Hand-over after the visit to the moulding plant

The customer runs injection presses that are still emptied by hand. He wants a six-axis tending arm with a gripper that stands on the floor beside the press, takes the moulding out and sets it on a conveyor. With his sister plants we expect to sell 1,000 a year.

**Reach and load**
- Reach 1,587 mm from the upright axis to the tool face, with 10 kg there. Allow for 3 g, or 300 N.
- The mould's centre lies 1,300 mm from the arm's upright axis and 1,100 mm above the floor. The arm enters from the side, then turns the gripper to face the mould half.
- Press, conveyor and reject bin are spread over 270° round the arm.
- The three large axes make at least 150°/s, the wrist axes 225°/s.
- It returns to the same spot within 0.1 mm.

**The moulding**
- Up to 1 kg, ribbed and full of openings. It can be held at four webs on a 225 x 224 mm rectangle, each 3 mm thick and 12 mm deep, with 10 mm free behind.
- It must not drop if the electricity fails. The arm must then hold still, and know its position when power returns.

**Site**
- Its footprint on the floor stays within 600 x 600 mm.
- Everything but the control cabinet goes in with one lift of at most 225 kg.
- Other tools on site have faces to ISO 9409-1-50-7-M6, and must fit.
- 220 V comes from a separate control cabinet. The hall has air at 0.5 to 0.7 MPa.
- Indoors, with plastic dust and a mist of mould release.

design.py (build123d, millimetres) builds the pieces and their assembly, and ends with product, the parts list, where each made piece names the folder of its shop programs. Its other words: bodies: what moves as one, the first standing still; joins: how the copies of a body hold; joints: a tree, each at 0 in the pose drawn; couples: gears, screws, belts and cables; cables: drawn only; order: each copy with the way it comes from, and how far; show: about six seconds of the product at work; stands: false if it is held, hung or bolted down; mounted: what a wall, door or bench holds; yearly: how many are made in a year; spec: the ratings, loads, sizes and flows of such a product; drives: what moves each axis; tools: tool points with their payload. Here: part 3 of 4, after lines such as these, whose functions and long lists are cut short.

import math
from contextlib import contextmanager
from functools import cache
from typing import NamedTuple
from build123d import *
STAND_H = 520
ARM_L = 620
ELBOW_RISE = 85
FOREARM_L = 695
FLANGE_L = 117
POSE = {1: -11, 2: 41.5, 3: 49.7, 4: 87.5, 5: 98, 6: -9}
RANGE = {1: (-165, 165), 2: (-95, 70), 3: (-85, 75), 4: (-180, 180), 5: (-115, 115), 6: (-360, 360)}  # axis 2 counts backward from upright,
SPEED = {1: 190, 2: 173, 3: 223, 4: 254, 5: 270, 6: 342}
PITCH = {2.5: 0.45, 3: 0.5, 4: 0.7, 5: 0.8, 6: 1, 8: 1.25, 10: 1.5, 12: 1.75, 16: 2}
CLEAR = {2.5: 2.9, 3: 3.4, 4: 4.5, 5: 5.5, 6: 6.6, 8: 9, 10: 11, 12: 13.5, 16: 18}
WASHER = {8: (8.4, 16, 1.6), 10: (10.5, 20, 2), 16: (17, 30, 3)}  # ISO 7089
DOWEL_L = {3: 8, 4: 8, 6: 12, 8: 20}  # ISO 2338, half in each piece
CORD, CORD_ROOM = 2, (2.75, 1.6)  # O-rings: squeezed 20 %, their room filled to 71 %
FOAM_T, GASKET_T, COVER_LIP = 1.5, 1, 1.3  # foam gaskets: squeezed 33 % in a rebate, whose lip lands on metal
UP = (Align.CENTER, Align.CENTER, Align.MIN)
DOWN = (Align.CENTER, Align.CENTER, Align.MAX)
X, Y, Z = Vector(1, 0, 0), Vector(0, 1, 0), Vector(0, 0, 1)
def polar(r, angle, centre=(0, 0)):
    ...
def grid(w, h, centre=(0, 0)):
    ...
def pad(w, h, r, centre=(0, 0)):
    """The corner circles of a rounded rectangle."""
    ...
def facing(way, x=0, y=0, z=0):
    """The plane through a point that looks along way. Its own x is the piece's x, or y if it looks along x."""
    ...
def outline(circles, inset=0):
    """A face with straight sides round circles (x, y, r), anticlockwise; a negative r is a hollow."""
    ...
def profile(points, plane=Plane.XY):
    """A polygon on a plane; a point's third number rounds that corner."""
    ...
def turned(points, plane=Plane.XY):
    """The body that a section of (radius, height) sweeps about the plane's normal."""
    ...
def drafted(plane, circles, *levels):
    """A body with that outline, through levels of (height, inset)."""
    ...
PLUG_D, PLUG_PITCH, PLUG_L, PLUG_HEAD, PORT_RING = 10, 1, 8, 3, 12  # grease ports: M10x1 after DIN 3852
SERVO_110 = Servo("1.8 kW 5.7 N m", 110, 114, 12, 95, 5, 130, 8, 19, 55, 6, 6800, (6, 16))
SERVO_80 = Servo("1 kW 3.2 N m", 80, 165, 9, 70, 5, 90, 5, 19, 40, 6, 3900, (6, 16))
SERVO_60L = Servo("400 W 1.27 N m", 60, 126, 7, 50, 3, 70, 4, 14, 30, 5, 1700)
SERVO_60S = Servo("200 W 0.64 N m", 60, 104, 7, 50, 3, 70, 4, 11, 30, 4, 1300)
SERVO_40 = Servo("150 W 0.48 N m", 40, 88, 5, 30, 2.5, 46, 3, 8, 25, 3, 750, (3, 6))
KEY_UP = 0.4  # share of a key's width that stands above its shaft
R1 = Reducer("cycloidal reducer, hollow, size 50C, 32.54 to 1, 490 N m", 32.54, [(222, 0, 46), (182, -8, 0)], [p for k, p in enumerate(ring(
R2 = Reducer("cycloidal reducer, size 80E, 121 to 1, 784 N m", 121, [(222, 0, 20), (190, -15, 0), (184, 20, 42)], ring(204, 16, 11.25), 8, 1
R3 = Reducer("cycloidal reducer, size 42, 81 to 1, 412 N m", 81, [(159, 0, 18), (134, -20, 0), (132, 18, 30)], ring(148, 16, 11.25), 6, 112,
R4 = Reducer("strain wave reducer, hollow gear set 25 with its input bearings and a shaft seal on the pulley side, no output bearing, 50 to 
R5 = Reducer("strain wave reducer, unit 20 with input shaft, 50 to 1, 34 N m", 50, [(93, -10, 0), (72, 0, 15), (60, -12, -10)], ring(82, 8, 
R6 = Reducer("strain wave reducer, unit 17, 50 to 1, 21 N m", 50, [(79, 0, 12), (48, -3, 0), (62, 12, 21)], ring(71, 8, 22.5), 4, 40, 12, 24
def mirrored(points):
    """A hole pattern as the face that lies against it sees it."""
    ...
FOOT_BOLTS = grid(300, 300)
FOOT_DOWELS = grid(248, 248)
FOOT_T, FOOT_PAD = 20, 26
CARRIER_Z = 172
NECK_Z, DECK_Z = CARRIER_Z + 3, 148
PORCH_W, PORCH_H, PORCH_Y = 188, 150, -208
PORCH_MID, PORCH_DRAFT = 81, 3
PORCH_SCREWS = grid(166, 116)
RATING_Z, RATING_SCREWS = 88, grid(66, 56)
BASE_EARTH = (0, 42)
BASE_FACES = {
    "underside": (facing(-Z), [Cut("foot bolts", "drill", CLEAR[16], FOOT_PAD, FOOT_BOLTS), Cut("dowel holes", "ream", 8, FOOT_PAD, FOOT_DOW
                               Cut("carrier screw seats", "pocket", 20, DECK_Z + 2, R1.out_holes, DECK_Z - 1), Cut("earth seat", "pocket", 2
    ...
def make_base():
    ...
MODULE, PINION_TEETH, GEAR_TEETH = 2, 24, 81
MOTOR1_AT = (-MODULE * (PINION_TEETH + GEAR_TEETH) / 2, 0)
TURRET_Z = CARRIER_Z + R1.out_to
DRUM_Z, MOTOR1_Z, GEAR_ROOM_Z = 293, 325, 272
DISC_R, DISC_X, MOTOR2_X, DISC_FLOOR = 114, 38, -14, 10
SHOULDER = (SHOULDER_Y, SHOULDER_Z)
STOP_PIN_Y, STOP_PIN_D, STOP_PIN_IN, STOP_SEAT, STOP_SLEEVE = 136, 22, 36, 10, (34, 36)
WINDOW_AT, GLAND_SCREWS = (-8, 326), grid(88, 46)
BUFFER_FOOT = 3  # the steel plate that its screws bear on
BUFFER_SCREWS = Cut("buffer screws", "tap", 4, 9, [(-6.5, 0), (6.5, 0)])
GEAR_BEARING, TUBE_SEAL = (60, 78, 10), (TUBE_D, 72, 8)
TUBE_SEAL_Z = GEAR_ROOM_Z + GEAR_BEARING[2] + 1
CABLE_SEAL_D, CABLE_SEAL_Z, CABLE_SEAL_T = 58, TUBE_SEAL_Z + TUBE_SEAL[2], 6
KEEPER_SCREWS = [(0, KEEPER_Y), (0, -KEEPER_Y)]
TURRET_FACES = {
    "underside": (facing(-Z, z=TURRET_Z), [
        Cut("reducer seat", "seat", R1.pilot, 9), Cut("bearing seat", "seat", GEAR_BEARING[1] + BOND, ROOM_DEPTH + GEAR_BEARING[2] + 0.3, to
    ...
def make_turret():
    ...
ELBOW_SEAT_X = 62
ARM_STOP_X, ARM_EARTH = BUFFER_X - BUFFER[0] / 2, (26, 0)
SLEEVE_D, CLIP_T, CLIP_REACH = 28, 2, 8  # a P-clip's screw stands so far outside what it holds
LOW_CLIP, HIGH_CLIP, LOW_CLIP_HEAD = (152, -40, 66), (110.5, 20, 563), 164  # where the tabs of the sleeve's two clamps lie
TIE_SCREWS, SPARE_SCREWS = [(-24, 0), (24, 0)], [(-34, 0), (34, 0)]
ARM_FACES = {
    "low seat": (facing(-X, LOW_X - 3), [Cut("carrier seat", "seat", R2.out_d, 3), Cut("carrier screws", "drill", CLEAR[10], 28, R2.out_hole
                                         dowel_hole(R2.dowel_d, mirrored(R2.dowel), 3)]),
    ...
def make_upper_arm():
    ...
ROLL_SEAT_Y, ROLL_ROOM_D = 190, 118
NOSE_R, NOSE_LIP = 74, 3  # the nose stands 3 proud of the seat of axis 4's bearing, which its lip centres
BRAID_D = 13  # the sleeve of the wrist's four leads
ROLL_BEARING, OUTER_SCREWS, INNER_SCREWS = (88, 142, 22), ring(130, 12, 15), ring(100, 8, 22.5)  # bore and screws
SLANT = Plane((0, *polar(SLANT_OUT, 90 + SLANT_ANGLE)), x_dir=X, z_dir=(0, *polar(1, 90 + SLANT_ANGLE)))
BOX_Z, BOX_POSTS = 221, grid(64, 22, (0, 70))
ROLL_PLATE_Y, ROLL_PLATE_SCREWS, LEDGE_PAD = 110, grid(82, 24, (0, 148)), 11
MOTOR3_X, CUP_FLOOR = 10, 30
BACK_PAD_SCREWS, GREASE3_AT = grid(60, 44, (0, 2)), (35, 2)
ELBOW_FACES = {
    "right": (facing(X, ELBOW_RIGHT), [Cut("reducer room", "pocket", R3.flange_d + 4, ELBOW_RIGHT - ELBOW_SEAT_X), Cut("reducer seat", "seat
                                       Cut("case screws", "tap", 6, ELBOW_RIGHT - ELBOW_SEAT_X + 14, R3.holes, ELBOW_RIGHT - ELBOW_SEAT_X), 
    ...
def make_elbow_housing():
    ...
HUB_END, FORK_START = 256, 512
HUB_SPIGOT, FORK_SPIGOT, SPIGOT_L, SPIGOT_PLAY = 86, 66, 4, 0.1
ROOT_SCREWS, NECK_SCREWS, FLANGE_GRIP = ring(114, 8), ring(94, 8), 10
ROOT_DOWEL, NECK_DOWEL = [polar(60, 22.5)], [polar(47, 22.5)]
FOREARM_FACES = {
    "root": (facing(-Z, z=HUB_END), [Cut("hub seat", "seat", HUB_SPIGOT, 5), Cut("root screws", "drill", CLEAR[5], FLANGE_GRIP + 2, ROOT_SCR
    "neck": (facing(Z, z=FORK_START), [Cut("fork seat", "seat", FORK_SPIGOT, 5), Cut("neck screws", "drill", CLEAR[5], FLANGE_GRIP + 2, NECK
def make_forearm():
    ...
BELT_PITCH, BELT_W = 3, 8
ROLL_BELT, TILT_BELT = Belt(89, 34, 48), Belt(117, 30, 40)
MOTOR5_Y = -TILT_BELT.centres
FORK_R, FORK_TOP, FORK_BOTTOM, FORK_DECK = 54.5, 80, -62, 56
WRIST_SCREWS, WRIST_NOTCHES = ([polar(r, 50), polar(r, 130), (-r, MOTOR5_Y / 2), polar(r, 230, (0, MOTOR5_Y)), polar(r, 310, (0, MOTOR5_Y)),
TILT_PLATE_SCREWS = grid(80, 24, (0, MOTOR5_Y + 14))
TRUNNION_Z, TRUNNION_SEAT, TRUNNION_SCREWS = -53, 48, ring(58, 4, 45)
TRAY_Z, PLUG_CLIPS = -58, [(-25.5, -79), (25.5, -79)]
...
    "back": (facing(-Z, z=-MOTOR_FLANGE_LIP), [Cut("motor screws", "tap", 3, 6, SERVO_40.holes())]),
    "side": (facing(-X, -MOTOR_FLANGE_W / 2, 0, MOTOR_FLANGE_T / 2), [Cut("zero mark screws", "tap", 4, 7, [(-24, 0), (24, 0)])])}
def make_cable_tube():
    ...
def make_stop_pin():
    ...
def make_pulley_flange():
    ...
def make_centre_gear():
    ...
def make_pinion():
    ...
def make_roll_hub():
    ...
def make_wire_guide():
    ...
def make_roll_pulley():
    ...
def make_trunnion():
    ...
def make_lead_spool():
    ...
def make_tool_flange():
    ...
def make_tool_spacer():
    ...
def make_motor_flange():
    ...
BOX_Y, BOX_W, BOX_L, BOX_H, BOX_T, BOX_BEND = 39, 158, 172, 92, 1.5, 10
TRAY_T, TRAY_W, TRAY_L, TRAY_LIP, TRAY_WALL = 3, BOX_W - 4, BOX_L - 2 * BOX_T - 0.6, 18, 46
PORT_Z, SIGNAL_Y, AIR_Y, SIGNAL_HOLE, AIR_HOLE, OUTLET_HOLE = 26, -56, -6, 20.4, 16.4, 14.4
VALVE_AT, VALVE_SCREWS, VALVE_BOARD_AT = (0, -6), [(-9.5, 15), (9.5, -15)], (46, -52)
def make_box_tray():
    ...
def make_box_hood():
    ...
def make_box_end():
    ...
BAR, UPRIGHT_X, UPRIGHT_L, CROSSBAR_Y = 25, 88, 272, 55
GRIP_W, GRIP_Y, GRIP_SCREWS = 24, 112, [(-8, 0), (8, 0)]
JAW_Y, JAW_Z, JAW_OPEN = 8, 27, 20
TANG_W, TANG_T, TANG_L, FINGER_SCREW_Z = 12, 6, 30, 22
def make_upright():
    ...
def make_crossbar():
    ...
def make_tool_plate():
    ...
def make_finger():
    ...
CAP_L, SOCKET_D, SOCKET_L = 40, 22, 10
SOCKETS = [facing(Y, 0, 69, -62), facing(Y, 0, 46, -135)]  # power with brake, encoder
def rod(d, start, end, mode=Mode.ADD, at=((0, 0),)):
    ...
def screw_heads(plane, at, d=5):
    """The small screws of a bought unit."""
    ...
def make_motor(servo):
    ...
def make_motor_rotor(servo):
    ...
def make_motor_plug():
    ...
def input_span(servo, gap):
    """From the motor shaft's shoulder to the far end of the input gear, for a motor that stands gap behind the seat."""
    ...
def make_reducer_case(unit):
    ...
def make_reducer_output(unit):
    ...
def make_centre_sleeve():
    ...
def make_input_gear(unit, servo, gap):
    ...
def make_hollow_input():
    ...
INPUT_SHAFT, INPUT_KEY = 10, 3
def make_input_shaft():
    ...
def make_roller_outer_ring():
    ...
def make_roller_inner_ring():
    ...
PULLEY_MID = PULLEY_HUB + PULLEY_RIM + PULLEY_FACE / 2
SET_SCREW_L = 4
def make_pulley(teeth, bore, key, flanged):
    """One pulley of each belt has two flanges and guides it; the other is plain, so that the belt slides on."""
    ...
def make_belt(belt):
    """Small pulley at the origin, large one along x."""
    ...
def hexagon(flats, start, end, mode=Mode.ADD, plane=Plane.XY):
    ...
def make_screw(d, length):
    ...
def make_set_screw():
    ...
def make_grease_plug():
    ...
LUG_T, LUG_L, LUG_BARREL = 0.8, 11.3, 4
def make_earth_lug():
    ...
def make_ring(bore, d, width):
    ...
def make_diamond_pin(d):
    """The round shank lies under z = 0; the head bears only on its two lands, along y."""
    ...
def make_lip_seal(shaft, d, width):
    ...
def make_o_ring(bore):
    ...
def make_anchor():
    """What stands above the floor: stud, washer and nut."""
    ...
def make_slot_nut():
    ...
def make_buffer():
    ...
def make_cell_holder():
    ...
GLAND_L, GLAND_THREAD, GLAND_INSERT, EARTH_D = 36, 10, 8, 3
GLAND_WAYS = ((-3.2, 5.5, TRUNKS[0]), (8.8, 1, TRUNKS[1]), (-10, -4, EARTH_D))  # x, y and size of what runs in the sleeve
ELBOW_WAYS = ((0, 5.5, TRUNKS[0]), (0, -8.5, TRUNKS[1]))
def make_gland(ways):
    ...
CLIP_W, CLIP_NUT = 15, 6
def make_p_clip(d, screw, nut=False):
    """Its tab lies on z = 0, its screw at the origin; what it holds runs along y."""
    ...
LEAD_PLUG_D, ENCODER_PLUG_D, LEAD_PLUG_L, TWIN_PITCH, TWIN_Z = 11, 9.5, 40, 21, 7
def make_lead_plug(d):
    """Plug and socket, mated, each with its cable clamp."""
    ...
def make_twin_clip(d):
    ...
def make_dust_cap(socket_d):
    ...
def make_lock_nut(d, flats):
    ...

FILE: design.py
def make_signal_connector():
    with BuildPart() as connector:
        rod(20, -12, 0)
        extrude(outline(pad(29, 29, 3)), 4, dir=Z)
        add(turned([(0, 4), (10, 4), (10, 12), (12, 12), (12, 24), (9.5, 25), (9.5, 40), (6.5, 44), (6, 62), (0, 62)]))
        screw_heads(Plane.XY.offset(4), grid(22, 22), 4.5)
        with Locations((0, 0, 41)):  # cable clamp
            Box(24, 8, 7)
        screw_heads(facing(-Y, 0, -4, 41), [(-9.5, 0), (9.5, 0)], 4.5)
    return connector.part

def make_hose_tie(span):
    """A band under two screw heads, arched over hose and cable."""
    a = span / 2 + 8
    with BuildPart() as tie:
        extrude(profile([(-a, 0), (-9, 0), (-9, 10, 4), (9, 10, 4), (9, 0), (a, 0), (a, 1), (10, 1), (10, 11, 5), (-10, 11, 5), (-10, 1), (-a, 1)], Plane.XZ), 2.4, both=True)
        rod(17, 0, 1, at=[(-span / 2, 0), (span / 2, 0)])
        rod(8.4, 0, 1, Mode.SUBTRACT, [(-span / 2, 0), (span / 2, 0)])
    return tie.part


HOOD_L, HOOD_FLANGE, HOOD_GLANDS, INSERT_L, CABINET_D = 70, 5, [(-16, -4), (20, 4)], 24, 18


def make_base_connector():
    with BuildPart() as connector:
        extrude(outline(pad(114, 84, 5)), HOOD_FLANGE, dir=Z)
        add(drafted(Plane.XY, pad(92, 66, 8), (HOOD_FLANGE, 0), (24, 0), (26, 2), (HOOD_L, 5)))
        Box(CONNECTOR_CUTOUT[0] - 4, CONNECTOR_CUTOUT[1] - 4, INSERT_L, align=DOWN)
        with Locations((46, 0, 38), (-46, 0, 38)):  # locking levers
            Box(12, 34, 46)
        with Locations((52, 0, 38), (-52, 0, 38)):
            Box(6, 22, 36, mode=Mode.SUBTRACT)
        for side in (1, -1):  # pivots of the levers
            add(turned([(2.5, -3), (6, -3), (6, 1.5, 0.8), (2.5, 1.5)], facing(Y * side, 0, 30 * side, 38)))
        rod(CLEAR[5], 0, HOOD_FLANGE, Mode.SUBTRACT, CONNECTOR_SCREWS)
        rod(25, HOOD_L - 9, HOOD_L, Mode.SUBTRACT, HOOD_GLANDS)
    return connector.part


def make_hood_gland():
    with BuildPart() as gland:
        rod(25, -8, 12)
        hexagon(29, 0, 5)
        hexagon(28, 10, 20)
        rod(23, 20, 25)
        Hole(CABINET_D / 2)
    return gland.part


REGULATOR_Y, REGULATOR_Z = -236, -16


def make_regulator():
    """With its bracket, which lies on z = 0."""
    with BuildPart() as unit:
        with Locations((0, 18, 0)):
            Box(36, 76, 2, align=UP)
        Box(36, 36, 32, align=DOWN)
        add(turned([(0, 2), (18, 2), (18, 10), (14, 12), (13, 50, 3), (0, 50)]))
        add(turned([(0, 17), (7, 17), (7, 24), (21, 26), (21, 46), (19, 46), (19, 44), (0, 44)], facing(-Y, z=REGULATOR_Z)))
        with Locations(facing(-X, -18, 0, REGULATOR_Z)):
            Cylinder(7, 16, align=UP)
        with Locations(facing(X, 18, 0, REGULATOR_Z)):
            Cylinder(6.58, 10, align=DOWN, mode=Mode.SUBTRACT)
        rod(CLEAR[5], 0, 2, Mode.SUBTRACT, shifted(REGULATOR_SCREWS, -REGULATOR_X, -REGULATOR_Y))
    return unit.part


def make_dial():
    with BuildPart() as dial:
        rod(38, 0, 1)
        with Locations((0, 0, 1)):
            with PolarLocations(15, 11, -45, 297):
                Box(4, 0.6, 0.6, mode=Mode.SUBTRACT)
        extrude(outline([(0, 0, 1.5), (*polar(12, 63), 0.3)]), 1.6, dir=Z)  # hand
    return dial.part


def make_coupler():
    with BuildPart() as coupler:
        add(turned([(3, -9), (6.58, -9), (6.58, 12), (12, 13), (12, 36), (9, 38), (9, 54), (3, 54)]))  # G1/4
        hexagon(17, 0, 6)
        Hole(3)
    return coupler.part


VALVE_W, VALVE_H, VALVE_PORT_X = 27, 22, 23


def make_valve():
    with BuildPart() as valve:
        Box(VALVE_W, 56, VALVE_H, align=UP)
        with Locations((0, -46, 0)):  # coil
            Box(22, 36, 20, align=UP)
        with Locations(*[facing(along, 0, y, VALVE_H / 2) for along, y in ((-X, 0), (X, 7), (X, -7))]):
            Cylinder(6, VALVE_PORT_X, align=UP)
        rod(CLEAR[3], 0, VALVE_H, Mode.SUBTRACT, VALVE_SCREWS)
    return valve.part


GRIP_PORTS = [-46, -74]


def make_gripper_cylinder():
    with BuildPart() as cylinder:
        extrude(outline(pad(GRIP_W, 28, 3)).moved(Pos(0, 0, -20)), 64, dir=-Z)
        with Locations(*[(x, y, -52) for x, y in grid(GRIP_W, 12)]):  # sensor grooves
            Box(4, 3, 64, mode=Mode.SUBTRACT)
        for z in GRIP_PORTS:
            add(turned([(0, 13), (3.5, 13), (3.5, 19), (5, 19), (5, 30, 2), (1.5, 30), (1.5, 35), (3, 35), (3, 39), (0, 39)], facing(Y, z=z)))  # throttle with its needle
    return cylinder.part


def make_gripper_head():
    with BuildPart() as head:
        extrude(profile([(-18, -20), (18, -20), (18, 22), (13, 36), (-13, 36), (-18, 22)], facing(X)), GRIP_W / 2, both=True)
        with Locations((0, 0, 18)):
            Box(GRIP_W - 6, 40, 20, align=UP, mode=Mode.SUBTRACT)
        with Locations(facing(X, 0, JAW_Y, JAW_Z), facing(X, 0, -JAW_Y, JAW_Z)):
            Cylinder(2, GRIP_W + 2)
        with Locations(*[facing(X, 0, y, z) for y, z in GRIP_SCREWS]):
            Cylinder(CLEAR[5] / 2, GRIP_W, mode=Mode.SUBTRACT)
        with Locations(*[facing(X, 0, y, z) for y, z in grid(28, 24, (0, -3))]):
            Cylinder(1.5, GRIP_W, mode=Mode.SUBTRACT)
    return head.part


def make_gripper_jaw():
    with BuildPart() as jaw:
        Box(TANG_W, TANG_T, TANG_L, align=UP)
        with Locations(facing(X)):
            Cylinder(6.5, GRIP_W - 6.2)
            Cylinder(2.03, GRIP_W, mode=Mode.SUBTRACT)
        with Locations(facing(Y, z=FINGER_SCREW_Z)):
            Cylinder(1.5, TANG_T, mode=Mode.SUBTRACT)
    return jaw.part


SENSOR_BODY, BRANCH_L, BRANCH_PITCH = (20, 32, 10), 30, 11


def make_sensor():
    """It lies on z = 0 and looks along +z; its lead leaves toward +y."""
    w, length, h = SENSOR_BODY
    with BuildPart() as sensor:
        extrude(outline(pad(w, length, 2)), h, dir=Z)
        rod(7, h, h + 1, at=[(-4, -4.5), (-4, 4.5)])  # lenses
        rod(CLEAR[3], 0, h, Mode.SUBTRACT, SENSOR_HOLES)
    return sensor.part


def make_y_fitting():
    with BuildPart() as fitting:
        with Locations(facing(X)):
            Cylinder(6, BRANCH_L)
        add(turned([(0, -4), (6, -4, 4), (6, BRANCH_L / 2), (3.1, BRANCH_L / 2), (3.1, 2), (0, 2)], facing(X, y=BRANCH_PITCH)))
        with Locations(facing(X)):
            Hole(3.1)
    return fitting.part


BASE = Pos(0, 0, STAND_H)
TURRET = BASE * Rot(0, 0, POSE[1])
ARM = TURRET * Pos(0, *SHOULDER) * Rot(POSE[2], 0, 0)
ELBOW = ARM * Pos(0, 0, ARM_L) * Rot(-POSE[3], 0, 0)
ROLL = ELBOW * Pos(0, 0, ELBOW_RISE) * Rot(0, POSE[4] - 90, 0)
WRIST = ROLL * Pos(0, FOREARM_L, 0)
HAND = WRIST * Rot(0, 0, POSE[5])
TOOL = HAND * facing(Y, y=FLANGE_L).location * Rot(0, 0, POSE[6])
BOX = ELBOW * Pos(0, BOX_Y, BOX_Z)
FLIP = Rot(180, 0, 0)

# ---------------------------------------------------------------- parts list
RED, BLACK, BLACKENED, BRIGHT = "#c81e2b paint", "black paint", "blackened steel", "bright steel"
S235, DC01, AL = "mild steel S235", "steel DC01", "aluminium 6061-T6"
A356 = "aluminium A356"  # ordered from the foundry in T6, and checked for hardness before machining
MADE = {
    make_stand_top: (S235, BLACK), make_stand_foot: (S235, BLACK), make_stand_leg: (S235, BLACK), make_stand_rail: (S235, BLACK),
    make_base: ("cast iron", BLACK), make_turret: ("cast iron", RED), make_upper_arm: (A356, RED), make_elbow_housing: (A356, RED),
    make_forearm: (A356, RED), make_wrist_fork: (A356, RED), make_tilting_body: (A356, RED),
    make_side_cover: ("ABS", "black plastic"), make_rear_cover: ("ABS", "black plastic"), make_wrist_cover: ("ABS", "black plastic"), make_cable_grommet: ("rubber NBR", "black rubber"),
    **dict.fromkeys((make_wrist_gasket, make_side_gasket, make_rear_gasket, make_base_gasket), ("foam", "black foam")),  # closed-cell EPDM
    make_connector_plate: (S235, BLACK), make_rating_plate: ("aluminium 5052-H32", "dark grey paint"), make_battery_clamp: (DC01, "zinc steel"),
    make_battery_board: ("FR4", "green plastic"), make_valve_board: ("FR4", "green plastic"), make_gland_plate: (S235, BLACK), make_gland_flange: (S235, BLACK),
    make_washer_plate: ("steel C45", BLACKENED), make_roll_motor_plate: (S235, "zinc steel"), make_tilt_motor_plate: (S235, "zinc steel"),
    make_cable_tube: ("steel C45", BRIGHT), make_centre_gear: ("alloy steel 42CrMo4", BRIGHT), make_pinion: ("alloy steel 42CrMo4", BRIGHT),
    make_roll_hub: (AL, BLACK), make_wire_guide: (AL, "aluminium"), make_roll_pulley: (AL, "aluminium"), make_trunnion: ("steel C45", BLACKENED),
    make_motor_flange: (AL, BLACK), make_tool_flange: ("steel C45", BLACKENED), make_box_tray: (S235, BLACK), make_box_hood: (DC01, RED), make_box_end: (DC01, RED),
    make_tool_spacer: (AL, "aluminium"), make_tool_plate: (AL, "aluminium"), make_upright: ("aluminium 6063-T6", "aluminium"), make_crossbar: ("aluminium 6063-T6", "aluminium"),
    make_stop_pin: ("steel C45", BLACKENED), make_grommet_keeper: (DC01, BLACKENED), make_harness_bracket: (DC01, "zinc steel"), make_pulley_flange: (DC01, "zinc steel"),
    make_wrist_grommet: ("rubber NBR", "black rubber"), make_lead_spool: ("acetal (POM)", "white plastic"),
    make_sensor_plate: ("stainless steel 304", "stainless steel"), make_finger: ("PA12", "white plastic")}
PIECES, MAKERS, PLACES = {}, {}, {}
BODIES, JOINS, JOINTS, COUPLES, DRIVES, STEPS = {"ground": []}, [], [], [], [], [[]]
for maker, (material, finish) in MADE.items():
    folder = maker.__name__.removeprefix("make_")
    PIECES[title := folder.replace("_", " ").capitalize()] = {"folder": folder, "material": material, "finish": finish}
    MAKERS[title] = maker, ()


def buy(name, maker, *sizes, **entry):
    PIECES[name], MAKERS[name] = entry, (maker, sizes)
    return name


def threads(d, start, end, at=((0, 0),), plane=Plane.XY, male=False, pitch=None):
    return [{"male": male, "d": d, "pitch": pitch or PITCH[d], "from": list(plane.from_local_coords((x, y, start))), "to": list(plane.from_local_coords((x, y, end)))} for x, y in at]


def point(frame, at=(0, 0, 0)):
    return [round(v, 4) for v in (frame * Pos(*at)).position]


def way(frame, along=Z):
    return [round(v, 7) for v in (frame * Pos(*Vector(along).normalized())).position - frame.position]


def moves(frame, *path):
    return [[v * Vector(move).length for v in way(frame, move)] for move in path]


def on(frame, face):
    return frame * face[0].location


def copy(piece, body, place):
    PLACES.setdefault(piece, []).append(place)
    BODIES.setdefault(body, []).append(name := f"{piece}-{len(PLACES[piece])}")
    return name


def step(names, frame, along=Z, travel=80):
    STEPS[-1].append({"put": names, "from": way(frame, along), "travel": travel})
    return names


def by_way_of(frame, *path):
    """The last step comes in by these straight moves, counted from its place outward."""
    STEPS[-1][-1] = {"put": STEPS[-1][-1]["put"], "path": moves(frame, *path)}


def fit(piece, body, place, along=Z, travel=80):
    """One copy, which comes in along its own z unless told otherwise."""
    return step([copy(piece, body, place)], place, along, travel)[0]


def fit_all(piece, body, frame, at, height=0, travel=40):
    return step([copy(piece, body, frame * Pos(x, y, height)) for x, y in at], frame, Z, travel)


def screws(d, length, body, frame, at, height=0, finish="zinc steel", travel=None, sideways=False):
    """sideways: each comes in from outside the bolt circle before it goes down its hole."""
    name = buy(f"Screw M{d}x{length}", make_screw, d, length, bought=f"ISO4762 M{d}x{length}", finish=finish)
    if not sideways:
        return fit_all(name, body, frame, at, height, travel or length + 2)
    for x, y in at:
        STEPS[-1].append({"put": [copy(name, body, frame * Pos(x, y, height))], "path": moves(frame, Z * travel, (x, y))})


@contextmanager
def aside(name, frame, *path):
    """What is fitted inside is built on the bench first. path leads from its place outward."""
    STEPS.append([])
    yield
    steps = STEPS.pop()
    STEPS[-1] += [{"group": name, "steps": steps}, {"put": ["@" + name], "path": moves(frame, *path)}]


def hinge(name, parent, body, frame, along=Z, **more):
    JOINTS.append({"name": name, "type": "hinge", "on": parent, "moves": body, "at": point(frame), "axis": way(frame, along), **more})


def o_ring(bore, body, place):
    return fit(buy(f"O-ring {bore}", make_o_ring, bore, bought=f"ORING {bore}x{CORD}", material="rubber NBR", finish="black rubber"), body, place, travel=130)


def face_ring(bore, body, face):
    """In its counterbore under the face."""
    o_ring(bore, body, face * Pos(0, 0, -CORD_ROOM[1] / 2))


def case_ring(unit, body, seat):
    """In the groove of a reducer's pilot."""
    o_ring(round(unit.pilot - 2 * CORD_ROOM[1]), body, seat * Pos(0, 0, -4) * FLIP)


def grease_plug(body, place):
    fit(buy("Grease plug", make_grease_plug, bought="screw plug M10x1 with a nitrile ring in its collar, hexagon socket 5", material="steel", finish="zinc steel", grams=7,
            threads=threads(PLUG_D, 0, -PLUG_L, male=True, pitch=PLUG_PITCH)), body, place, travel=12)


def dowel(d, body, face, at, holder):
    """Pressed half way into the face; the next piece slides on."""
    length = DOWEL_L[d]
    name = buy(f"Dowel {d}x{length}", make_ring, 0, d, length, bought=f"ISO2338 {d}x{length}")
    JOINS.append([*fit_all(name, body, face, at, -length / 2, length), holder, "press"])


def diamond_pin(d, body, face, at, holder):
    """Pressed in with its lands across the radius: the pilot centres the next piece, and the pin only clocks it."""
    (x, y), = at
    name = buy(f"Diamond pin {d}", make_diamond_pin, d, bought=f"diamond locating pin, shank {d} p6, head {d} f7, {DOWEL_L[d]} long, hardened and ground", material="steel", finish=BRIGHT)
    JOINS.append([fit(name, body, face * Plane((x, y, 0), x_dir=(x, y, 0)).location, travel=DOWEL_L[d]), holder, "press"])


def lip_seal(size, body, place, housing):
    name = buy(f"Lip seal {size[0]}", make_lip_seal, *size, bought="rotary shaft seal {} x {} x {}, type A, nbr".format(*size), material="rubber NBR", finish="black rubber", grams=size[1] // 2)
    JOINS.append([seal := copy(name, body, place), housing, "press"])
    return seal


def bearing(number, size, grams, outer_body, inner_body, place, along):
    bore, d, width = size
    entry = {"bought": f"deep groove ball bearing {number}-2RS, {bore} x {d} x {width}", "material": "bearing steel", "finish": BRIGHT, "grams": grams / 2}
    outer = copy(buy(f"Bearing {number} outer ring", make_ring, (bore + d) / 2 + 0.1, d, width, **entry), outer_body, place)
    inner = copy(buy(f"Bearing {number} inner ring", make_ring, bore, (bore + d) / 2, width, **entry), inner_body, place)
    return step([outer, inner], place, along)


def motor(axis, servo, body, place, turn=0):
    """Case and rotor; turn sets the key."""
    entry = {"bought": f"AC servo motor, frame {servo.frame}, 220 V {servo.name}, with shaft seal, key, 24 V brake and 17-bit multi-turn encoder", "material": "steel"}
    sockets = [t for plane in SOCKETS for t in threads(SOCKET_D, 0, SOCKET_L, plane=plane, male=True, pitch=1)] if servo == SERVO_110 else []
    title = "Motor " + " ".join(servo.name.split()[:2])
    case = copy(buy(title, make_motor, servo, finish=BLACK, grams=0.8 * servo.grams, threads=sockets, **entry), body, place)
    tapped = threads(servo.end_thread[0], servo.shaft_l, servo.shaft_l - servo.end_thread[1]) if servo.end_thread else []
    rotor = copy(buy(title + " rotor", make_motor_rotor, servo, finish=BRIGHT, grams=0.2 * servo.grams, threads=tapped, **entry), f"rotor {axis}", place * Rot(0, 0, turn))
    step([case, rotor], place, -Z)
    hinge(f"motor {axis}", body, f"rotor {axis}", place)
    DRIVES.append({"joint": f"axis {axis}", "by": [case, rotor], "rated": TORQUE[axis][0], "peak": TORQUE[axis][1], "speed": SPEED[axis], "brake": True})
    if servo.frame >= 80:
        o_ring(servo.pilot, body, place * Pos(0, 0, CORD_ROOM[1] / 2))


def reducer(axis, unit, case_on, output_on):
    """Case and output, each as (body, place)."""
    entry = {"bought": unit.name, "material": "alloy steel"}
    tapped = threads(unit.out_screw, unit.out_to, unit.out_to - unit.out_thread, unit.out_holes)
    return [copy(buy(f"Reducer {axis} case", make_reducer_case, unit, finish=BLACKENED if axis in (2, 6) else "#5a5d60 paint", grams=unit.grams[0], **entry), *case_on),
            copy(buy(f"Reducer {axis} output", make_reducer_output, unit, finish="grey steel", grams=unit.grams[1], threads=tapped, **entry), *output_on)]


def output_dowel(axis, unit, body, pin=dowel):
    pin(unit.dowel_d, body, PLACES[f"Reducer {axis} output"][0] * Pos(0, 0, unit.out_to), unit.dowel, f"Reducer {axis} output-1")


def reducer_input(axis, unit, body, place, joint, sense, maker, *sizes, **more):
    name = copy(buy(f"Reducer {axis} input", maker, *sizes, bought=unit.name, material="alloy steel", finish=BRIGHT, grams=unit.grams[2], **more), body, place)
    COUPLES.append({"follows": joint, "drive": f"axis {axis}", "ratio": sense * unit.ratio, "between": [name, f"Reducer {axis} output-1"], "unit": True})
    return name


def input_gear(axis, unit, servo, seat, gap, sense=1, screw_l=30):
    step([reducer_input(axis, unit, f"rotor {axis}", seat, f"motor {axis}", sense, make_input_gear, unit, servo, gap)], seat)
    screws(servo.end_thread[0], screw_l, f"rotor {axis}", seat, [(0, 0)], input_span(servo, gap)[1])


def pulley(teeth, bore, key, flanged, body, place):
    """The key carries the torque; the set screw bears on it, and holds the pulley endwise."""
    screw_at, key_top = facing(X, z=PULLEY_HUB / 2), bore / 2 + KEY_UP * key
    name = fit(buy(f"Pulley {teeth}", make_pulley, teeth, bore, key, flanged, bought=f"timing pulley HTD 3M, {teeth} teeth, bore {bore} with keyway {key}", material="aluminium 6061", finish="aluminium", grams=teeth,
                   threads=threads(4, key_top, key_top + SET_SCREW_L, plane=screw_at)), body, place, travel=30)
    fit(buy("Set screw", make_set_screw, bought=f"ISO4026 M4x{SET_SCREW_L}"), body, place * screw_at.offset(key_top + SET_SCREW_L).location, travel=16)
    return name


def belt(size, body, place, along):
    return fit(buy(f"Belt {size.teeth}", make_belt, size, bought=f"timing belt round-tooth 3 mm, {BELT_W} wide, endless, {size.teeth * BELT_PITCH} long, {size.teeth} teeth",
                   material="rubber", finish="black rubber", grams=6, flexible=True), body, place, along, 14)


def buffer(body, seat):
    fit(buy("Buffer", make_buffer, bought=f"polyurethane stop block 28 x 24 x 16, 95 Shore A, bonded to a {BUFFER_FOOT} mm steel foot", material="TPU", finish="#d9bd6a plastic", grams=24), body, seat, X, 40)
    screws(4, 10, body, seat, BUFFER_SCREWS.at, BUFFER_FOOT)


def through_wall(piece, d, flats, body, place, wall):
    """A fitting from outside, and its nut behind the wall."""
    fit(piece, body, place, travel=30)
    pitch = PIECES[piece]["threads"][0]["pitch"]
    fit(buy(f"Lock nut M{d}", make_lock_nut, d, flats, bought=f"lock nut M{d}x{pitch}", material="brass", finish="nickel", grams=d // 3, threads=threads(d, 0, 5, pitch=pitch)), body, place * Pos(0, 0, -wall) * FLIP, travel=16)


def gland(name, ways, piece, flat, body, face, at):
    with aside(piece.lower(), face, Z * 40):
        fit(piece, body, face)
        through_wall(buy(name, make_gland, ways, bought=f"cable gland M{GLAND_D}x1.5 for a {SLEEVE_D} mm sleeve, with a slit sealing insert for {len(ways)} cables", material="PA6", finish="black plastic", grams=55,
                         threads=threads(GLAND_D, 0, -GLAND_THREAD, male=True, pitch=1.5)), GLAND_D, 46, body, face * Pos(0, 0, flat.t), flat.t)
    screws(4, 10, body, face, at, flat.t)


def spacers(length, body, face, at):
    fit_all(buy(f"Spacer {length}", make_ring, 3.2, 6, length, bought=f"spacer sleeve 3.2 x 6 x {length}", material="PA6", finish="white plastic", grams=length / 40), body, face, at)


def washers(size, body, face, at, height=0):
    """Gives the height of their upper faces."""
    fit_all(buy(f"Washer M{size}", make_ring, *WASHER[size], bought=f"ISO7089 M{size}"), body, face, at, height)
    return height + WASHER[size][2]


def earth(body, place):
    """A cable lug on bare metal, under a spring washer and a screw of its own"""
    fit(buy("Earth lug", make_earth_lug, bought="crimp ring terminal M5, bare, 1.5-2.5 mm2", material="copper, tinned", finish="tin", grams=0.8), body, place, travel=20)
    fit(buy("Spring washer M5", make_ring, 5.3, 10, 0.5, bought="DIN137 M5"), body, place * Pos(0, 0, LUG_T), travel=20)
    screws(5, 10, body, place, [(0, 0)], LUG_T + 0.5)


def board(piece, body, face):
    spacers(BOARD_LIFT, body, face, BOARD_SCREWS)
    fit(piece, body, face * Pos(0, 0, BOARD_LIFT))
    screws(3, 12, body, face, BOARD_SCREWS, BOARD_LIFT + BOARD_T)


def hose_tie(body, face, span):
    at = [(-span / 2, 0), (span / 2, 0)]
    fit(buy(f"Hose tie {span}", make_hose_tie, span, bought=f"nylon saddle tie, eyes {span} apart", material="PA6", finish="black plastic", grams=1, flexible=True), body, face, travel=20)
    screws(8, 12, body, face, at, washers(8, body, face, at, 1))


def slot_nuts(frame, at):
    """They slide in from the bar's nearer end; the bar runs along the frame's y, under its z = 0."""
    buy("Slot nut", make_slot_nut, bought="slot nut M5 for slot 6", material="steel", finish="zinc steel", grams=3, threads=threads(5, -0.8, -6.2))
    for x, y in at:
        fit("Slot nut", "tool", frame * Pos(x, y), Y if y > 0 else -Y, UPRIGHT_L / 2 + 10)


# ---------------------------------------------------------------- axes; rated and peak N m from motor, ratio and 80 % efficiency, within the reducer's rating
# Stretched out with gripper and 10 kg at the flange, axes 2, 3, 4 and 5 hold 515, 189, 18 and 18 N m; to reach full speed in 0.25 s, axes 1, 2 and 3 need 1,145, 1,370 and 435.
# The ranges are the controller's, which brakes the axes before their ends. Beyond them:
#   axis 1 meets the base's horn with its sleeved pin, which yields at 830 N m and takes the 470 J of full speed by bending about 30 degrees;
#   axis 2 meets a buffer each way, and axis 3 one as it sinks. A buffer gives 9 mm and takes about 45 J on axis 2 and 26 on axis 3: enough for jogging (1 J) and for a brake
#     released at the range's end (37 and 19 J, after a quarter is lost in the gears), but not for a run-away above a third of full speed. The drive's peak and the arm's weight
#     together put 16.5 kN on a lug of axis 2: 135 MPa in the front one's fillet and 180 in the rear one's, of the iron's 250;
#   axis 3 rises clear of the other links until the elbow's ear meets the arm's boss at -114 degrees; axes 4 to 6 have no stop of their own.
TORQUE = {1: (490, 1220), 2: (550, 1650), 3: (205, 615), 4: (39, 98), 5: (33, 73), 6: (17, 44)}
for number, (parent, link, frame, along) in enumerate([("ground", "turret", TURRET, Z), ("turret", "upper arm", ARM, X), ("upper arm", "elbow", ELBOW, -X),
                                                       ("elbow", "forearm", ROLL * Pos(0, ROLL_OUT), Y), ("forearm", "hand", WRIST, Z), ("hand", "tool", TOOL, Z)], 1):
    hinge(f"axis {number}", parent, link, frame, along, range=[end - POSE[number] for end in RANGE[number]])

# ---------------------------------------------------------------- assembly, in its order
# Screws and set screws get medium threadlocker; those of reducers, motors and the bearing of axis 4 are class 12.9.
# Those of the ABS covers go in dry, with a nylon patch: M3 at 0.12 N m and M4 at 0.25, which puts 14 MPa on the collars.
# Each axis is zeroed with a gauge in its pair of slots or pin holes, when new and after a change of motor, belt or cells.
# The machined flanges of roll bearing, roll hub, forearm, wrist and glands get liquid gasket. Seats, threads and earth points are masked from paint.
# pedestal, MIG welded
LEGS = grid(LEG_PITCH, LEG_PITCH)
FEET = [Pos(*at) * Rot(0, 0, 90 * k) for k, at in enumerate(LEGS)]
feet = step([copy("Stand foot", "ground", place) for place in FEET], BASE)
legs = fit_all("Stand leg", "ground", Pos(), LEGS, FOOT_PLATE_T)
for z in (LOW_RAIL_Z, STAND_H - STAND_TOP_T - STAND_TUBE / 2):
    for k in range(4):
        rail = fit("Stand rail", "ground", Rot(0, 0, 90 * k) * facing(X, -RAIL_L / 2, LEG_PITCH / 2, z).location, X, 150)
        JOINS += [[rail, legs[k], "weld"], [rail, legs[(k + 1) % 4], "weld"]]
stand_top = fit("Stand top", "ground", BASE * Pos(0, 0, -STAND_TOP_T))
JOINS += [[leg, other, "weld"] for leg, foot in zip(legs, feet) for other in (foot, stand_top)]
anchors = fit_all(buy("Floor anchor", make_anchor, bought="wedge anchor M12 with washer and nut", material="steel", finish="zinc steel", grams=50, hosted=True), "ground", Pos(),
                  [point(place, (x, y, 0))[:2] for place in FEET for x, y in ANCHORS])
buy("Dowel 8x30", make_ring, 0, 8, 30, bought="ISO2338 8x30")
JOINS += [[dowel, stand_top, "press"] for dowel in fit_all("Dowel 8x30", "ground", BASE, FOOT_DOWELS[::2], 1 - DOWEL_DEPTH)]

# axis 1
SEAT1, MOTOR1 = on(TURRET, TURRET_FACES["underside"]), on(TURRET, TURRET_FACES["top"]) * FLIP
BASE_LUG, ARM_LUG = on(BASE, BASE_FACES["earth"]) * Pos(*BASE_EARTH), on(ARM, ARM_FACES["low recess"]) * Pos(*ARM_EARTH) * Rot(0, 0, 120)
with aside("base and turret", BASE, Z * 60):
    turret = fit("Turret", "turret", TURRET)
    step([lip_seal(TUBE_SEAL, "turret", TURRET * Pos(0, 0, TUBE_SEAL_Z), turret)], SEAT1)
    with aside("reducer 1", SEAT1, Z * 80):
        step([*reducer(1, R1, ("turret", SEAT1), ("ground", on(BASE, TURRET_FACES["underside"]))),
              reducer_input(1, R1, "centre gear", SEAT1, "centre gear", -1, make_centre_sleeve, threads=threads(5, -28, -18, GEAR_SCREWS))], SEAT1)
        output_dowel(1, R1, "ground", diamond_pin)
        case_ring(R1, "turret", SEAT1)
        centre_gear = fit("Centre gear", "centre gear", TURRET)
        screws(5, 20, "centre gear", on(TURRET, CENTRE_GEAR.faces["top"]), GEAR_SCREWS, -6)
        outer_ring, inner_ring = bearing(6812, GEAR_BEARING, 100, "turret", "centre gear", TURRET * Pos(0, 0, GEAR_ROOM_Z), Z)
    screws(8, 60, "turret", SEAT1, R1.holes, R1.flange_t)
    with aside("stop pin", SEAT1, Z * 50):
        fit("Stop pin", "turret", TURRET * Pos(0, STOP_PIN_Y))
        fit(buy("Stop sleeve", make_ring, STOP_PIN_D - 0.1, *STOP_SLEEVE, bought="polyurethane buffer sleeve {} x {} x {}, 90 Shore A".format(STOP_PIN_D, *STOP_SLEEVE), material="TPU", finish="#d9bd6a plastic", grams=23),
            "turret", TURRET * Pos(0, STOP_PIN_Y, STOP_PIN_STEPS[1]))
    screws(8, 90, "turret", SEAT1, [(0, -STOP_PIN_Y)], TURRET_Z - STOP_PIN_STEPS[0])
    with aside("base", BASE, -Z * 140):
        base = fit("Base", "ground", BASE)
        JOINS.append([fit("Cable tube", "ground", BASE), base, "press"])
        face_ring(TUBE_RING, "ground", BASE * Pos(0, 0, CARRIER_Z))
        face_ring(PORT_RING, "ground", BASE * Pos(*mirrored(R1.port)[0], CARRIER_Z))
    screws(10, 35, "ground", BASE * FLIP, R1.out_holes, -DECK_Z - 2)
    earth("ground", BASE_LUG)
screws(16, 45, "ground", BASE, FOOT_BOLTS, washers(16, "ground", BASE, FOOT_BOLTS, FOOT_PAD), BLACKENED)
PAST_THE_RIB = (Z * 35, -X * 60, Z * 300)
JOINS.append([fit("Cable grommet", "turret", TURRET * Pos(0, 0, CABLE_SEAL_Z)), turret, "press"])
by_way_of(TURRET, *PAST_THE_RIB)
KEEPERS, TURRET_LUG = on(TURRET, TURRET_FACES["keepers"]), on(TURRET, TURRET_FACES["earth"]) * Rot(0, 0, 110)
step([copy("Grommet keeper", "turret", KEEPERS * Rot(0, 0, turn)) for turn in (0, 180)], KEEPERS)
by_way_of(TURRET, *PAST_THE_RIB)
screws(4, 8, "turret", KEEPERS, KEEPER_SCREWS, KEEPER.t)
by_way_of(TURRET, *PAST_THE_RIB)
earth("turret", TURRET_LUG)
hinge("centre gear", "turret", "centre gear", TURRET * Pos(0, 0, GEAR_Z))
with aside("motor 1", MOTOR1, -Z * 100):
    motor(1, SERVO_110, "turret", MOTOR1)
    pinion = fit("Pinion", "rotor 1", TURRET * Pos(*MOTOR1_AT), -Z)
    fit(buy("Shaft end washer", make_ring, 6.6, 25, 3, bought="shaft end washer 6.6 x 25 x 3", material="steel", finish="zinc steel", grams=11), "rotor 1", MOTOR1 * Pos(0, 0, MOTOR1_Z - PINION_WEB))
    screws(6, 16, "rotor 1", MOTOR1, [(0, 0)], MOTOR1_Z - PINION_WEB + 3)
screws(8, 25, "turret", MOTOR1 * FLIP, SERVO_110.holes(), SERVO_110.flange)
JOINS += [[inner_ring, centre_gear, "press"], [outer_ring, turret, "glue"]]  # the outer ring slides in with the reducer, on medium retaining compound
COUPLES.append({"follows": "motor 1", "drive": "centre gear", "ratio": GEAR_TEETH / PINION_TEETH, "between": [pinion, centre_gear]})

# axis 2
SEAT2, MOTOR2 = on(TURRET, TURRET_FACES["right"]), TURRET * facing(X, MOTOR2_X, *SHOULDER).location * Rot(0, 0, 180)
with aside("reducer 2", SEAT2, Z * 80):
    step(reducer(2, R2, ("turret", SEAT2), ("upper arm", ARM * facing(X, DISC_X).location)), SEAT2)
    output_dowel(2, R2, "upper arm", diamond_pin)
    case_ring(R2, "turret", SEAT2)
screws(8, 35, "turret", SEAT2, R2.holes, R2.flange_t, BLACKENED)
with aside("motor 2", MOTOR2, -Z * 100):
    motor(2, SERVO_110, "turret", MOTOR2, 180)
    input_gear(2, R2, SERVO_110, SEAT2, DISC_X - MOTOR2_X)
screws(8, 25, "turret", MOTOR2 * FLIP, SERVO_110.holes(), SERVO_110.flange)
buy("Motor plug", make_motor_plug, bought="keyed circular elbow plug, shell 22", material="zinc", finish=BLACK, grams=90, threads=threads(SOCKET_D, 0, SOCKET_L + 1, pitch=1))
PLUGS = [frame * socket.location * Rot(0, 0, turn) for frame, turns in ((MOTOR1, (-90, -70)), (MOTOR2, (-35, -20))) for socket, turn in zip(SOCKETS, turns)]
for place in PLUGS:
    fit("Motor plug", "turret", place, travel=14)

SOCKET_CAPS = [frame * Plane(at, x_dir=cord, z_dir=mouth).location for frame, at, cord, mouth in ((MOTOR1, (38, 76, -112), -Z, (-1, -1, 0)), (MOTOR2, (36, 82, -156), -Y, (-1, 0, 2)))]
for place in SOCKET_CAPS:
    fit(buy("Socket cap", make_dust_cap, SOCKET_D, bought="dust cap, shell 22, on its cord", material="PA6", finish="black plastic", grams=3), "turret", place, -Z, 20)
for side in ("rear buffer", "front buffer"):
    buffer("turret", on(TURRET, TURRET_FACES[side]))
gland("Sleeve gland", GLAND_WAYS, "Gland plate", GLAND_PLATE, "turret", on(TURRET, TURRET_FACES["rib"]), GLAND_SCREWS)
LOW_RECESS_FACE = on(ARM, ARM_FACES["low recess"])
with aside("upper arm", ARM, X * 80):
    fit("Upper arm", "upper arm", ARM)
    for unit, face in ((R2, "low seat"), (R3, "high seat")):
        face_ring(PORT_RING, "upper arm", on(ARM, ARM_FACES[face]) * Pos(*mirrored(unit.port)[0], -3))
screws(10, 35, "upper arm", LOW_RECESS_FACE, R2.out_holes, washers(10, "upper arm", LOW_RECESS_FACE, R2.out_holes))
earth("upper arm", ARM_LUG)

# axis 3
SEAT3, MOTOR3 = ELBOW * facing(X, ELBOW_SEAT_X).location, ELBOW * facing(X, MOTOR3_X).location
with aside("elbow", ELBOW, -X * 30):
    elbow = fit("Elbow housing", "elbow", ELBOW)
    with aside("reducer 3", SEAT3, Z * 80):
        step(reducer(3, R3, ("elbow", SEAT3), ("upper arm", ARM * facing(X, ELBOW_SEAT_X, 0, ARM_L).location)), SEAT3)
        output_dowel(3, R3, "upper arm", diamond_pin)
        case_ring(R3, "elbow", SEAT3)
    buffer("elbow", on(ELBOW, ELBOW_FACES["buffer"]))
    screws(6, 30, "elbow", SEAT3, R3.holes, R3.flange_t)
    with aside("motor 3", MOTOR3, -Z * 200):
        motor(3, SERVO_80, "elbow", MOTOR3)
        input_gear(3, R3, SERVO_80, SEAT3, ELBOW_SEAT_X - MOTOR3_X)
    screws(5, 20, "elbow", MOTOR3 * FLIP, SERVO_80.holes(), SERVO_80.flange)
HIGH_RECESS_FACE = on(ARM, ARM_FACES["high recess"])
step([copy("Washer plate", "upper arm", HIGH_RECESS_FACE * Rot(0, 0, turn)) for turn in (0, 180)], HIGH_RECESS_FACE)
screws(10, 30, "upper arm", HIGH_RECESS_FACE, R3.out_holes, WASHER_PLATE.t)
# the sleeve is clamped just inside both mouths of the upper arm, clear of their lips, so that only its two free loops move
LOW_CLAMP, HIGH_CLAMP = ARM * facing(-X, *LOW_CLIP).location * Rot(0, 0, 180), on(ARM, ARM_FACES["high clamp"])
lined = {"material": "steel", "finish": "black rubber", "grams": 18}
fit(buy("Sleeve clamp with nut", make_p_clip, SLEEVE_D, 5, True, bought=f"rubber-lined cable clamp, P-clip {SLEEVE_D} mm, with a captive M5 thread", threads=threads(5, 0, CLIP_NUT), **lined), "upper arm", LOW_CLAMP)
by_way_of(ARM, -Z * 40, X * 80)
screws(5, 20, "upper arm", on(ARM, ARM_FACES["low clamp"]), [(0, 0)])
fit(buy("Sleeve clamp", make_p_clip, SLEEVE_D, 5, bought=f"rubber-lined cable clamp, P-clip {SLEEVE_D} mm", **lined), "upper arm", HIGH_CLAMP)
screws(5, 10, "upper arm", HIGH_CLAMP, [(0, 0)], CLIP_T, BLACKENED)
gland("Elbow gland", ELBOW_WAYS, "Gland flange", GLAND_FLANGE, "elbow", on(ELBOW, ELBOW_FACES["gland"]), ELBOW_FACES["gland"][1][1].at)

# axis 4
SEAT4, ALONG_ELBOW, ALONG_ROLL = ELBOW * facing(Y, 0, ROLL_SEAT_Y, ELBOW_RISE).location, ELBOW * facing(Y, z=ELBOW_RISE).location, ROLL * facing(Y).location
PLATE4 = ELBOW * facing(-Y, 0, ROLL_PLATE_Y, ROLL_MOTOR_Z).location
MOTOR4 = PLATE4 * Pos(0, 0, ROLL_PLATE.t) * FLIP * Rot(0, 0, 90)
MOTOR4_CASE = MOTOR4 * Rot(0, 0, -90)
ROLL_BELT_Z = ROLL_PULLEY_Y + BELT_W / 2 + 0.4 - ROLL_PLATE_Y + ROLL_PLATE.t
# Each belt is hung slack on its flanged pulley and then slides onto the plain one; the motor is drawn back in its slots with a spring gauge, and screwed down.
with aside("reducer 4", SEAT4, Z * 110):
    step([*reducer(4, R4, ("elbow", SEAT4), ("forearm", ALONG_ROLL * Pos(0, 0, ROLL_SEAT_Y))),
          reducer_input(4, R4, "input 4", SEAT4, "input 4", -1, make_hollow_input, threads=threads(3, -33.5, -27.9, ROLL_IN_SCREWS))], SEAT4)
    case_ring(R4, "elbow", SEAT4)
    roll_pulley = fit("Roll pulley", "input 4", ALONG_ELBOW, -Z)
    fit("Pulley flange", "input 4", on(ALONG_ELBOW, ROLL_PULLEY.faces["back"]))
    screws(3, 40, "input 4", on(ALONG_ELBOW, ROLL_PULLEY.faces["back"]), ROLL_IN_SCREWS, PULLEY_FLANGE.t)
screws(4, 20, "elbow", SEAT4, R4.holes, R4.flange_t)
hinge("input 4", "elbow", "input 4", SEAT4)
roll_belt = belt(ROLL_BELT, "elbow", MOTOR4 * Pos(0, 0, ROLL_BELT_Z), -Z)
with aside("motor 4", ELBOW, -Y * 240):
    fit("Roll motor plate", "elbow", PLATE4)
    motor(4, SERVO_60L, "elbow", MOTOR4_CASE, 270)
    screws(4, 12, "elbow", MOTOR4 * FLIP, SERVO_60L.holes(), SERVO_60L.flange)
    small_pulley = pulley(ROLL_BELT.small, SERVO_60L.shaft, SERVO_60L.key, False, "rotor 4", MOTOR4 * Pos(0, 0, ROLL_BELT_Z - PULLEY_MID) * Rot(0, 0, 180))
COUPLES.append({"follows": "motor 4", "drive": "input 4", "between": [small_pulley, roll_pulley], "belt": roll_belt})
screws(4, 12, "elbow", on(ELBOW, ELBOW_FACES["ledges"]), ROLL_PLATE_SCREWS, ROLL_PLATE.t)
ROLL_CLAMP = on(ELBOW, ELBOW_FACES["clamp"]) * Rot(0, 0, 90)
fit(buy("Braid clamp", make_p_clip, BRAID_D, 4, bought=f"rubber-lined cable clamp, P-clip {BRAID_D} mm", **lined | {"grams": 9}), "elbow", ROLL_CLAMP)
by_way_of(ELBOW, -X * 2, SLANT.z_dir * 150)
screws(4, 10, "elbow", ROLL_CLAMP, [(0, 0)], CLIP_T)
# the crossed rollers carry the forearm: 120 N m at rest and 360 at 3 g, of the 580 that they allow
NOSE4 = on(ELBOW, ELBOW_FACES["nose"]) * Pos(0, 0, -NOSE_LIP)
rollers = {"bought": "crossed roller bearing {} x {} x {} with mounting holes, sealed, 580 N m in tilt".format(*ROLL_BEARING), "material": "bearing steel", "finish": BLACKENED}
step([copy(buy("Roll bearing outer ring", make_roller_outer_ring, grams=1000, **rollers), "elbow", NOSE4),
      copy(buy("Roll bearing inner ring", make_roller_inner_ring, grams=600, threads=threads(5, 0, -11, INNER_SCREWS), **rollers), "forearm", ALONG_ROLL * Pos(0, 0, HUB_SEAT))], NOSE4)
screws(5, 25, "elbow", NOSE4, OUTER_SCREWS, ROLL_BEARING[2] - OUTER_HEADS)
# the grease room of axis 4 (50 ml) is shut by the pilot's O-ring, a shaft seal at each end of the hollow input, and the bearing's own seals
# dowel, seal and wire guide are pressed into the hub on the bench, so that no press force goes through the gear or the rollers
with aside("roll hub", ALONG_ROLL, Z * 160):
    roll_hub = fit("Roll hub", "forearm", ALONG_ROLL)
    dowel(R4.dowel_d, "forearm", on(ALONG_ROLL, ROLL_HUB.faces["output"]), mirrored(R4.dowel), roll_hub)
    step([lip_seal(ROLL_SEAL, "forearm", ALONG_ROLL * Pos(0, 0, ROLL_SEAL_END - ROLL_SEAL[2]), roll_hub)], ALONG_ROLL, -Z)
    JOINS.append([fit("Wire guide", "forearm", ALONG_ROLL, travel=160), roll_hub, "press"])
screws(5, 20, "forearm", ALONG_ROLL, INNER_SCREWS, HUB_END - HUB_HEADS)
screws(4, 25, "forearm", ALONG_ROLL, R4.out_holes, HUB_WEB)
dowel(4, "forearm", on(ALONG_ROLL, ROLL_HUB.faces["front"]), ROOT_DOWEL, roll_hub)
forearm = fit("Forearm", "forearm", ALONG_ROLL)
screws(5, 20, "forearm", on(ALONG_ROLL, FOREARM_FACES["root"]) * FLIP, ROOT_SCREWS, FLANGE_GRIP, travel=70, sideways=True)
dowel(4, "forearm", on(ALONG_ROLL, FOREARM_FACES["neck"]), NECK_DOWEL, forearm)

# axis 5
DECK = on(WRIST, FORK_FACES["deck"])
MOTOR5, INPUT5 = DECK * Pos(0, MOTOR5_Y) * Rot(0, 0, 180), DECK * Rot(0, 0, 90 + 180 / TILT_BELT.large)
TILT_PULLEY_Z = 13
# the wrist's leads are drawn through the forearm first; the slit grommet goes round them, and into the fork
with aside("fork", WRIST, Y * 80):
    fork = fit("Wrist fork", "forearm", WRIST, Y)
    JOINS.append([fit("Wrist grommet", "forearm", on(WRIST, FORK_FACES["back"]) * Pos(0, 0, SPIGOT_L - CABLE_SEAL_T), travel=20), fork, "press"])
screws(5, 20, "forearm", on(ALONG_ROLL, FOREARM_FACES["neck"]) * FLIP, NECK_SCREWS, FLANGE_GRIP, travel=60, sideways=True)
tilting_body = step([copy("Tilting body", "hand", HAND)], WRIST, Y, 120)[0]
with aside("reducer 5", DECK, Z * 60):
    step([*reducer(5, R5, ("forearm", DECK * FLIP), ("hand", on(HAND, FORK_FACES["deck"]) * FLIP)), reducer_input(5, R5, "input 5", INPUT5 * FLIP, "input 5", -1, make_input_shaft)], DECK)
    output_dowel(5, R5, "hand")
    large_pulley = pulley(TILT_BELT.large, INPUT_SHAFT, INPUT_KEY, False, "input 5", INPUT5 * Pos(0, 0, TILT_PULLEY_Z))
screws(5, 20, "forearm", DECK, R5.holes, R5.flange_t)
hinge("input 5", "forearm", "input 5", DECK)
screws(5, 12, "hand", HAND * FLIP, R5.out_holes, -TILT_CEILING, travel=120)
JOINS.append([fit("Lead spool", "hand", HAND, -Z), tilting_body, "press"])
JOINS.append([bearing(6807, TILT_BEARING, 30, "hand", "forearm", WRIST * Pos(0, 0, TILT_BOTTOM), -Z)[0], tilting_body, "press"])
fit("Trunnion", "forearm", WRIST, -Z)
screws(4, 10, "forearm", on(WRIST, TRUNNION.faces["flange"]), TRUNNION_SCREWS, -TRUNNION_HEADS)
with aside("motor 5", DECK, Z * 140):
    fit("Tilt motor plate", "forearm", DECK * Pos(0, MOTOR5_Y))
    motor(5, SERVO_60S, "forearm", MOTOR5, 90)
    screws(4, 12, "forearm", MOTOR5 * FLIP, SERVO_60S.holes(), SERVO_60S.flange)
    small_pulley = pulley(TILT_BELT.small, SERVO_60S.shaft, SERVO_60S.key, True, "rotor 5", MOTOR5 * Pos(0, 0, TILT_PULLEY_Z) * Rot(0, 0, 90))
    tilt_belt = belt(TILT_BELT, "forearm", MOTOR5 * Pos(0, 0, TILT_PULLEY_Z + PULLEY_MID) * Rot(0, 0, -90), Z)
COUPLES.append({"follows": "motor 5", "drive": "input 5", "between": [small_pulley, large_pulley], "belt": tilt_belt})
screws(4, 12, "forearm", DECK, TILT_PLATE_SCREWS, TILT_PLATE.t)

# axis 6
FRONT6 = on(HAND, TILT_FACES["front"])
SEAT6, MOTOR6 = on(FRONT6, MOTOR_FLANGE_FACES["front"]), on(FRONT6, MOTOR_FLANGE_FACES["back"]) * FLIP
with aside("drive 6", FRONT6, Z * 110):
    fit("Motor flange", "hand", FRONT6)
    motor(6, SERVO_40, "hand", MOTOR6)
    screws(3, 10, "hand", MOTOR6 * FLIP, SERVO_40.holes(), SERVO_40.flange)
    input_gear(6, R6, SERVO_40, SEAT6, MOTOR_FLANGE_T + MOTOR_FLANGE_LIP, -1, 10)
    step(reducer(6, R6, ("hand", SEAT6), ("tool", TOOL * Pos(0, 0, -TOOL_T - R6.out_to))), SEAT6)
    output_dowel(6, R6, "tool")
    screws(4, 20, "hand", SEAT6, R6.holes, R6.flange_t)
    screws(4, 6, "hand", on(FRONT6, MOTOR_FLANGE_FACES["side"]), MOTOR_FLANGE_FACES["side"][1][0].at)
screws(4, 20, "hand", SEAT6, MOTOR_FLANGE_SCREWS)
tool_flange = fit("Tool flange", "tool", TOOL)
screws(5, 12, "tool", TOOL, R6.out_holes, -TOOL_HEADS)

# The flying leads of motors 5 and 6 go in ahead of their motors, down the well and through the spool, and are plugged up in the open, under the lower cover
TRAY, LEAD_PLUG_Y = on(WRIST, FORK_FACES["tray"]), PLUG_CLIPS[0][1] + 8
# No plug fits another's socket: power and encoder differ in size and poles, and motor 5 has code A, motor 6 code B.
for (x, y), title, holder, d, kind, entry in zip(PLUG_CLIPS, ("Encoder plug", "Lead plug"), ("Encoder plug clip", "Plug clip"), (ENCODER_PLUG_D, LEAD_PLUG_D),
                                                 ("8 poles, 30 V, the screen on its metal shell", "6 poles with leading earth, 250 V 5 A"),
                                                 ({"material": "brass", "finish": "nickel", "grams": 12}, {"material": "PA6", "finish": "orange plastic", "grams": 6})):
    clip = fit(buy(holder, make_twin_clip, d, bought=f"nylon twin clip for {d} mm", material="PA6", finish="black plastic", grams=2, flexible=True), "forearm", TRAY * Pos(x, -y), travel=20)
    screws(4, 8, "forearm", TRAY, [(x, -y)], CLIP_T)
    for code, outward in (("A", 1), ("B", -1)):
        name = buy(f"{title} {code}", make_lead_plug, d, bought=f"in-line plug and socket with cable clamps, {kind}, key code {code}", **entry)
        plug = copy(name, "forearm", WRIST * facing(-Y, x + outward * math.copysign(TWIN_PITCH / 2, x), LEAD_PLUG_Y, TRAY_Z - TWIN_Z).location)
        JOINS.append([*step([plug], TRAY, travel=20), clip, "clamp"])

# connector plate, grease plugs and covers
PORCH = on(BASE, BASE_FACES["rear"])
CONNECTOR, BATTERY_BOARD, CELLS = PORCH * Pos(CONNECTOR_X, 0, CONNECTOR_PLATE.t), PORCH * Pos(*BOARD_AT) * FLIP, PORCH * Pos(CELL_X, CELL_Y) * FLIP
fit("Base gasket", "ground", PORCH * Pos(0, 0, -GASKET_T))
BRACKET = BASE * Pos(CONNECTOR_X, PORCH_Y, PORCH_MID - BRACKET_DROP)
with aside("connector plate", PORCH, Z * 100):
    fit("Connector plate", "ground", PORCH)
    fit(buy("Base connector", make_base_connector, bought="heavy-duty connector with clip-in crimp modules: 9 power contacts 40 A, 24 contacts 10 A, 36 signal contacts and earth, with hood", material="aluminium", finish=BLACK, grams=650,
            threads=threads(25, HOOD_L, HOOD_L - 9, HOOD_GLANDS, pitch=1.5)), "ground", CONNECTOR)
    screws(5, 10, "ground", CONNECTOR, CONNECTOR_SCREWS, HOOD_FLANGE)
    fit_all(buy("Hood gland", make_hood_gland, bought="brass cable gland M25x1.5", material="brass", finish="nickel", grams=60, threads=threads(25, 0, -8, male=True, pitch=1.5)), "ground", CONNECTOR, HOOD_GLANDS, HOOD_L)
    fit("Harness bracket", "ground", BRACKET, Y)
    screws(4, 6, "ground", BRACKET * facing(Y).location, mirrored(BRACKET_SCREWS), BRACKET_T)
    fit(buy("Harness clip", make_p_clip, BUNDLE_D, 4, bought=f"rubber-lined cable clamp, P-clip {BUNDLE_D} mm", material="steel", finish="zinc steel", grams=18), "ground", BRACKET * Pos(*CLIP_AT, BRACKET_T), travel=20)
    screws(4, 6, "ground", BRACKET, [CLIP_AT], BRACKET_T + CLIP_T)
    board("Battery board", "ground", BATTERY_BOARD)
    fit(buy("Cell holder", make_cell_holder, bought="holder for two AA cells, with contacts, leads and plugs", material="PP", finish="black plastic", grams=9), "ground", CELLS)
    buy("Encoder cell", make_ring, 0, CELL_D, CELL_L, bought="lithium cell ER14505 3.6 V, not rechargeable", material="steel", finish="blue plastic", grams=19)
    step([copy("Encoder cell", "ground", CELLS * facing(X, -CELL_L / 2, y, HOLDER_FLOOR + CELL_D / 2).location) for y in CELL_ROWS], CELLS)
    spacers(HOLDER_H, "ground", CELLS, CLAMP_SCREWS)
    fit("Battery clamp", "ground", CELLS * Pos(0, 0, HOLDER_H))
    screws(3, 20, "ground", CELLS, CLAMP_SCREWS, HOLDER_H + BATTERY_CLAMP.t)
screws(5, 12, "ground", PORCH, PORCH_SCREWS, CONNECTOR_PLATE.t)
fit("Rating plate", "ground", on(BASE, BASE_FACES["side"]), travel=10)
screws(3, 6, "ground", on(BASE, BASE_FACES["side"]), RATING_SCREWS, RATING.t)
# each reducer of axes 1 to 4 has a grease port on either side, so that new grease drives the old through it and out
for link, place in (("ground", on(BASE, BASE_FACES["grease"])), *[("turret", on(TURRET, TURRET_FACES[face])) for face in ("grease 1", "grease 2")], ("upper arm", LOW_RECESS_FACE),
                    ("upper arm", HIGH_RECESS_FACE * Pos(*R3.port[0], -PLUG_HEAD)), ("elbow", on(ELBOW, ELBOW_FACES["back"]) * Pos(*GREASE3_AT)),
                    *[("elbow", on(ELBOW, ELBOW_FACES[face])) for face in ("grease in", "grease out")]):
    grease_plug(link, place)
screws(5, 8, "upper arm", on(ARM, ARM_FACES["spare"]), SPARE_SCREWS)
for name, face in (("Side", "left"), ("Rear", "hatch")):
    fit(f"{name} gasket", "elbow", on(ELBOW, ELBOW_FACES[face]))
    fit(f"{name} cover", "elbow", on(ELBOW, ELBOW_FACES[face]))
    screws(4, 10, "elbow", on(ELBOW, ELBOW_FACES[face]), ELBOW_FACES[face][1][0].at, COVER_WALL)
for place in (WRIST * Pos(0, 0, FORK_TOP), WRIST * Pos(0, 0, FORK_BOTTOM) * Rot(0, 180, 0)):
    fit("Wrist gasket", "forearm", place)
    fit("Wrist cover", "forearm", place)
    screws(3, 10, "forearm", place, WRIST_SCREWS, COVER_WALL, travel=30)

# valve box and air supply
VALVE, VALVE_BOARD = BOX * Pos(*VALVE_AT, TRAY_T), BOX * Pos(*VALVE_BOARD_AT, TRAY_T)
SIGNAL_PORT, AIR_PORT = (BOX * facing(-X, -TRAY_W / 2, y, PORT_Z).location for y in (SIGNAL_Y, AIR_Y))
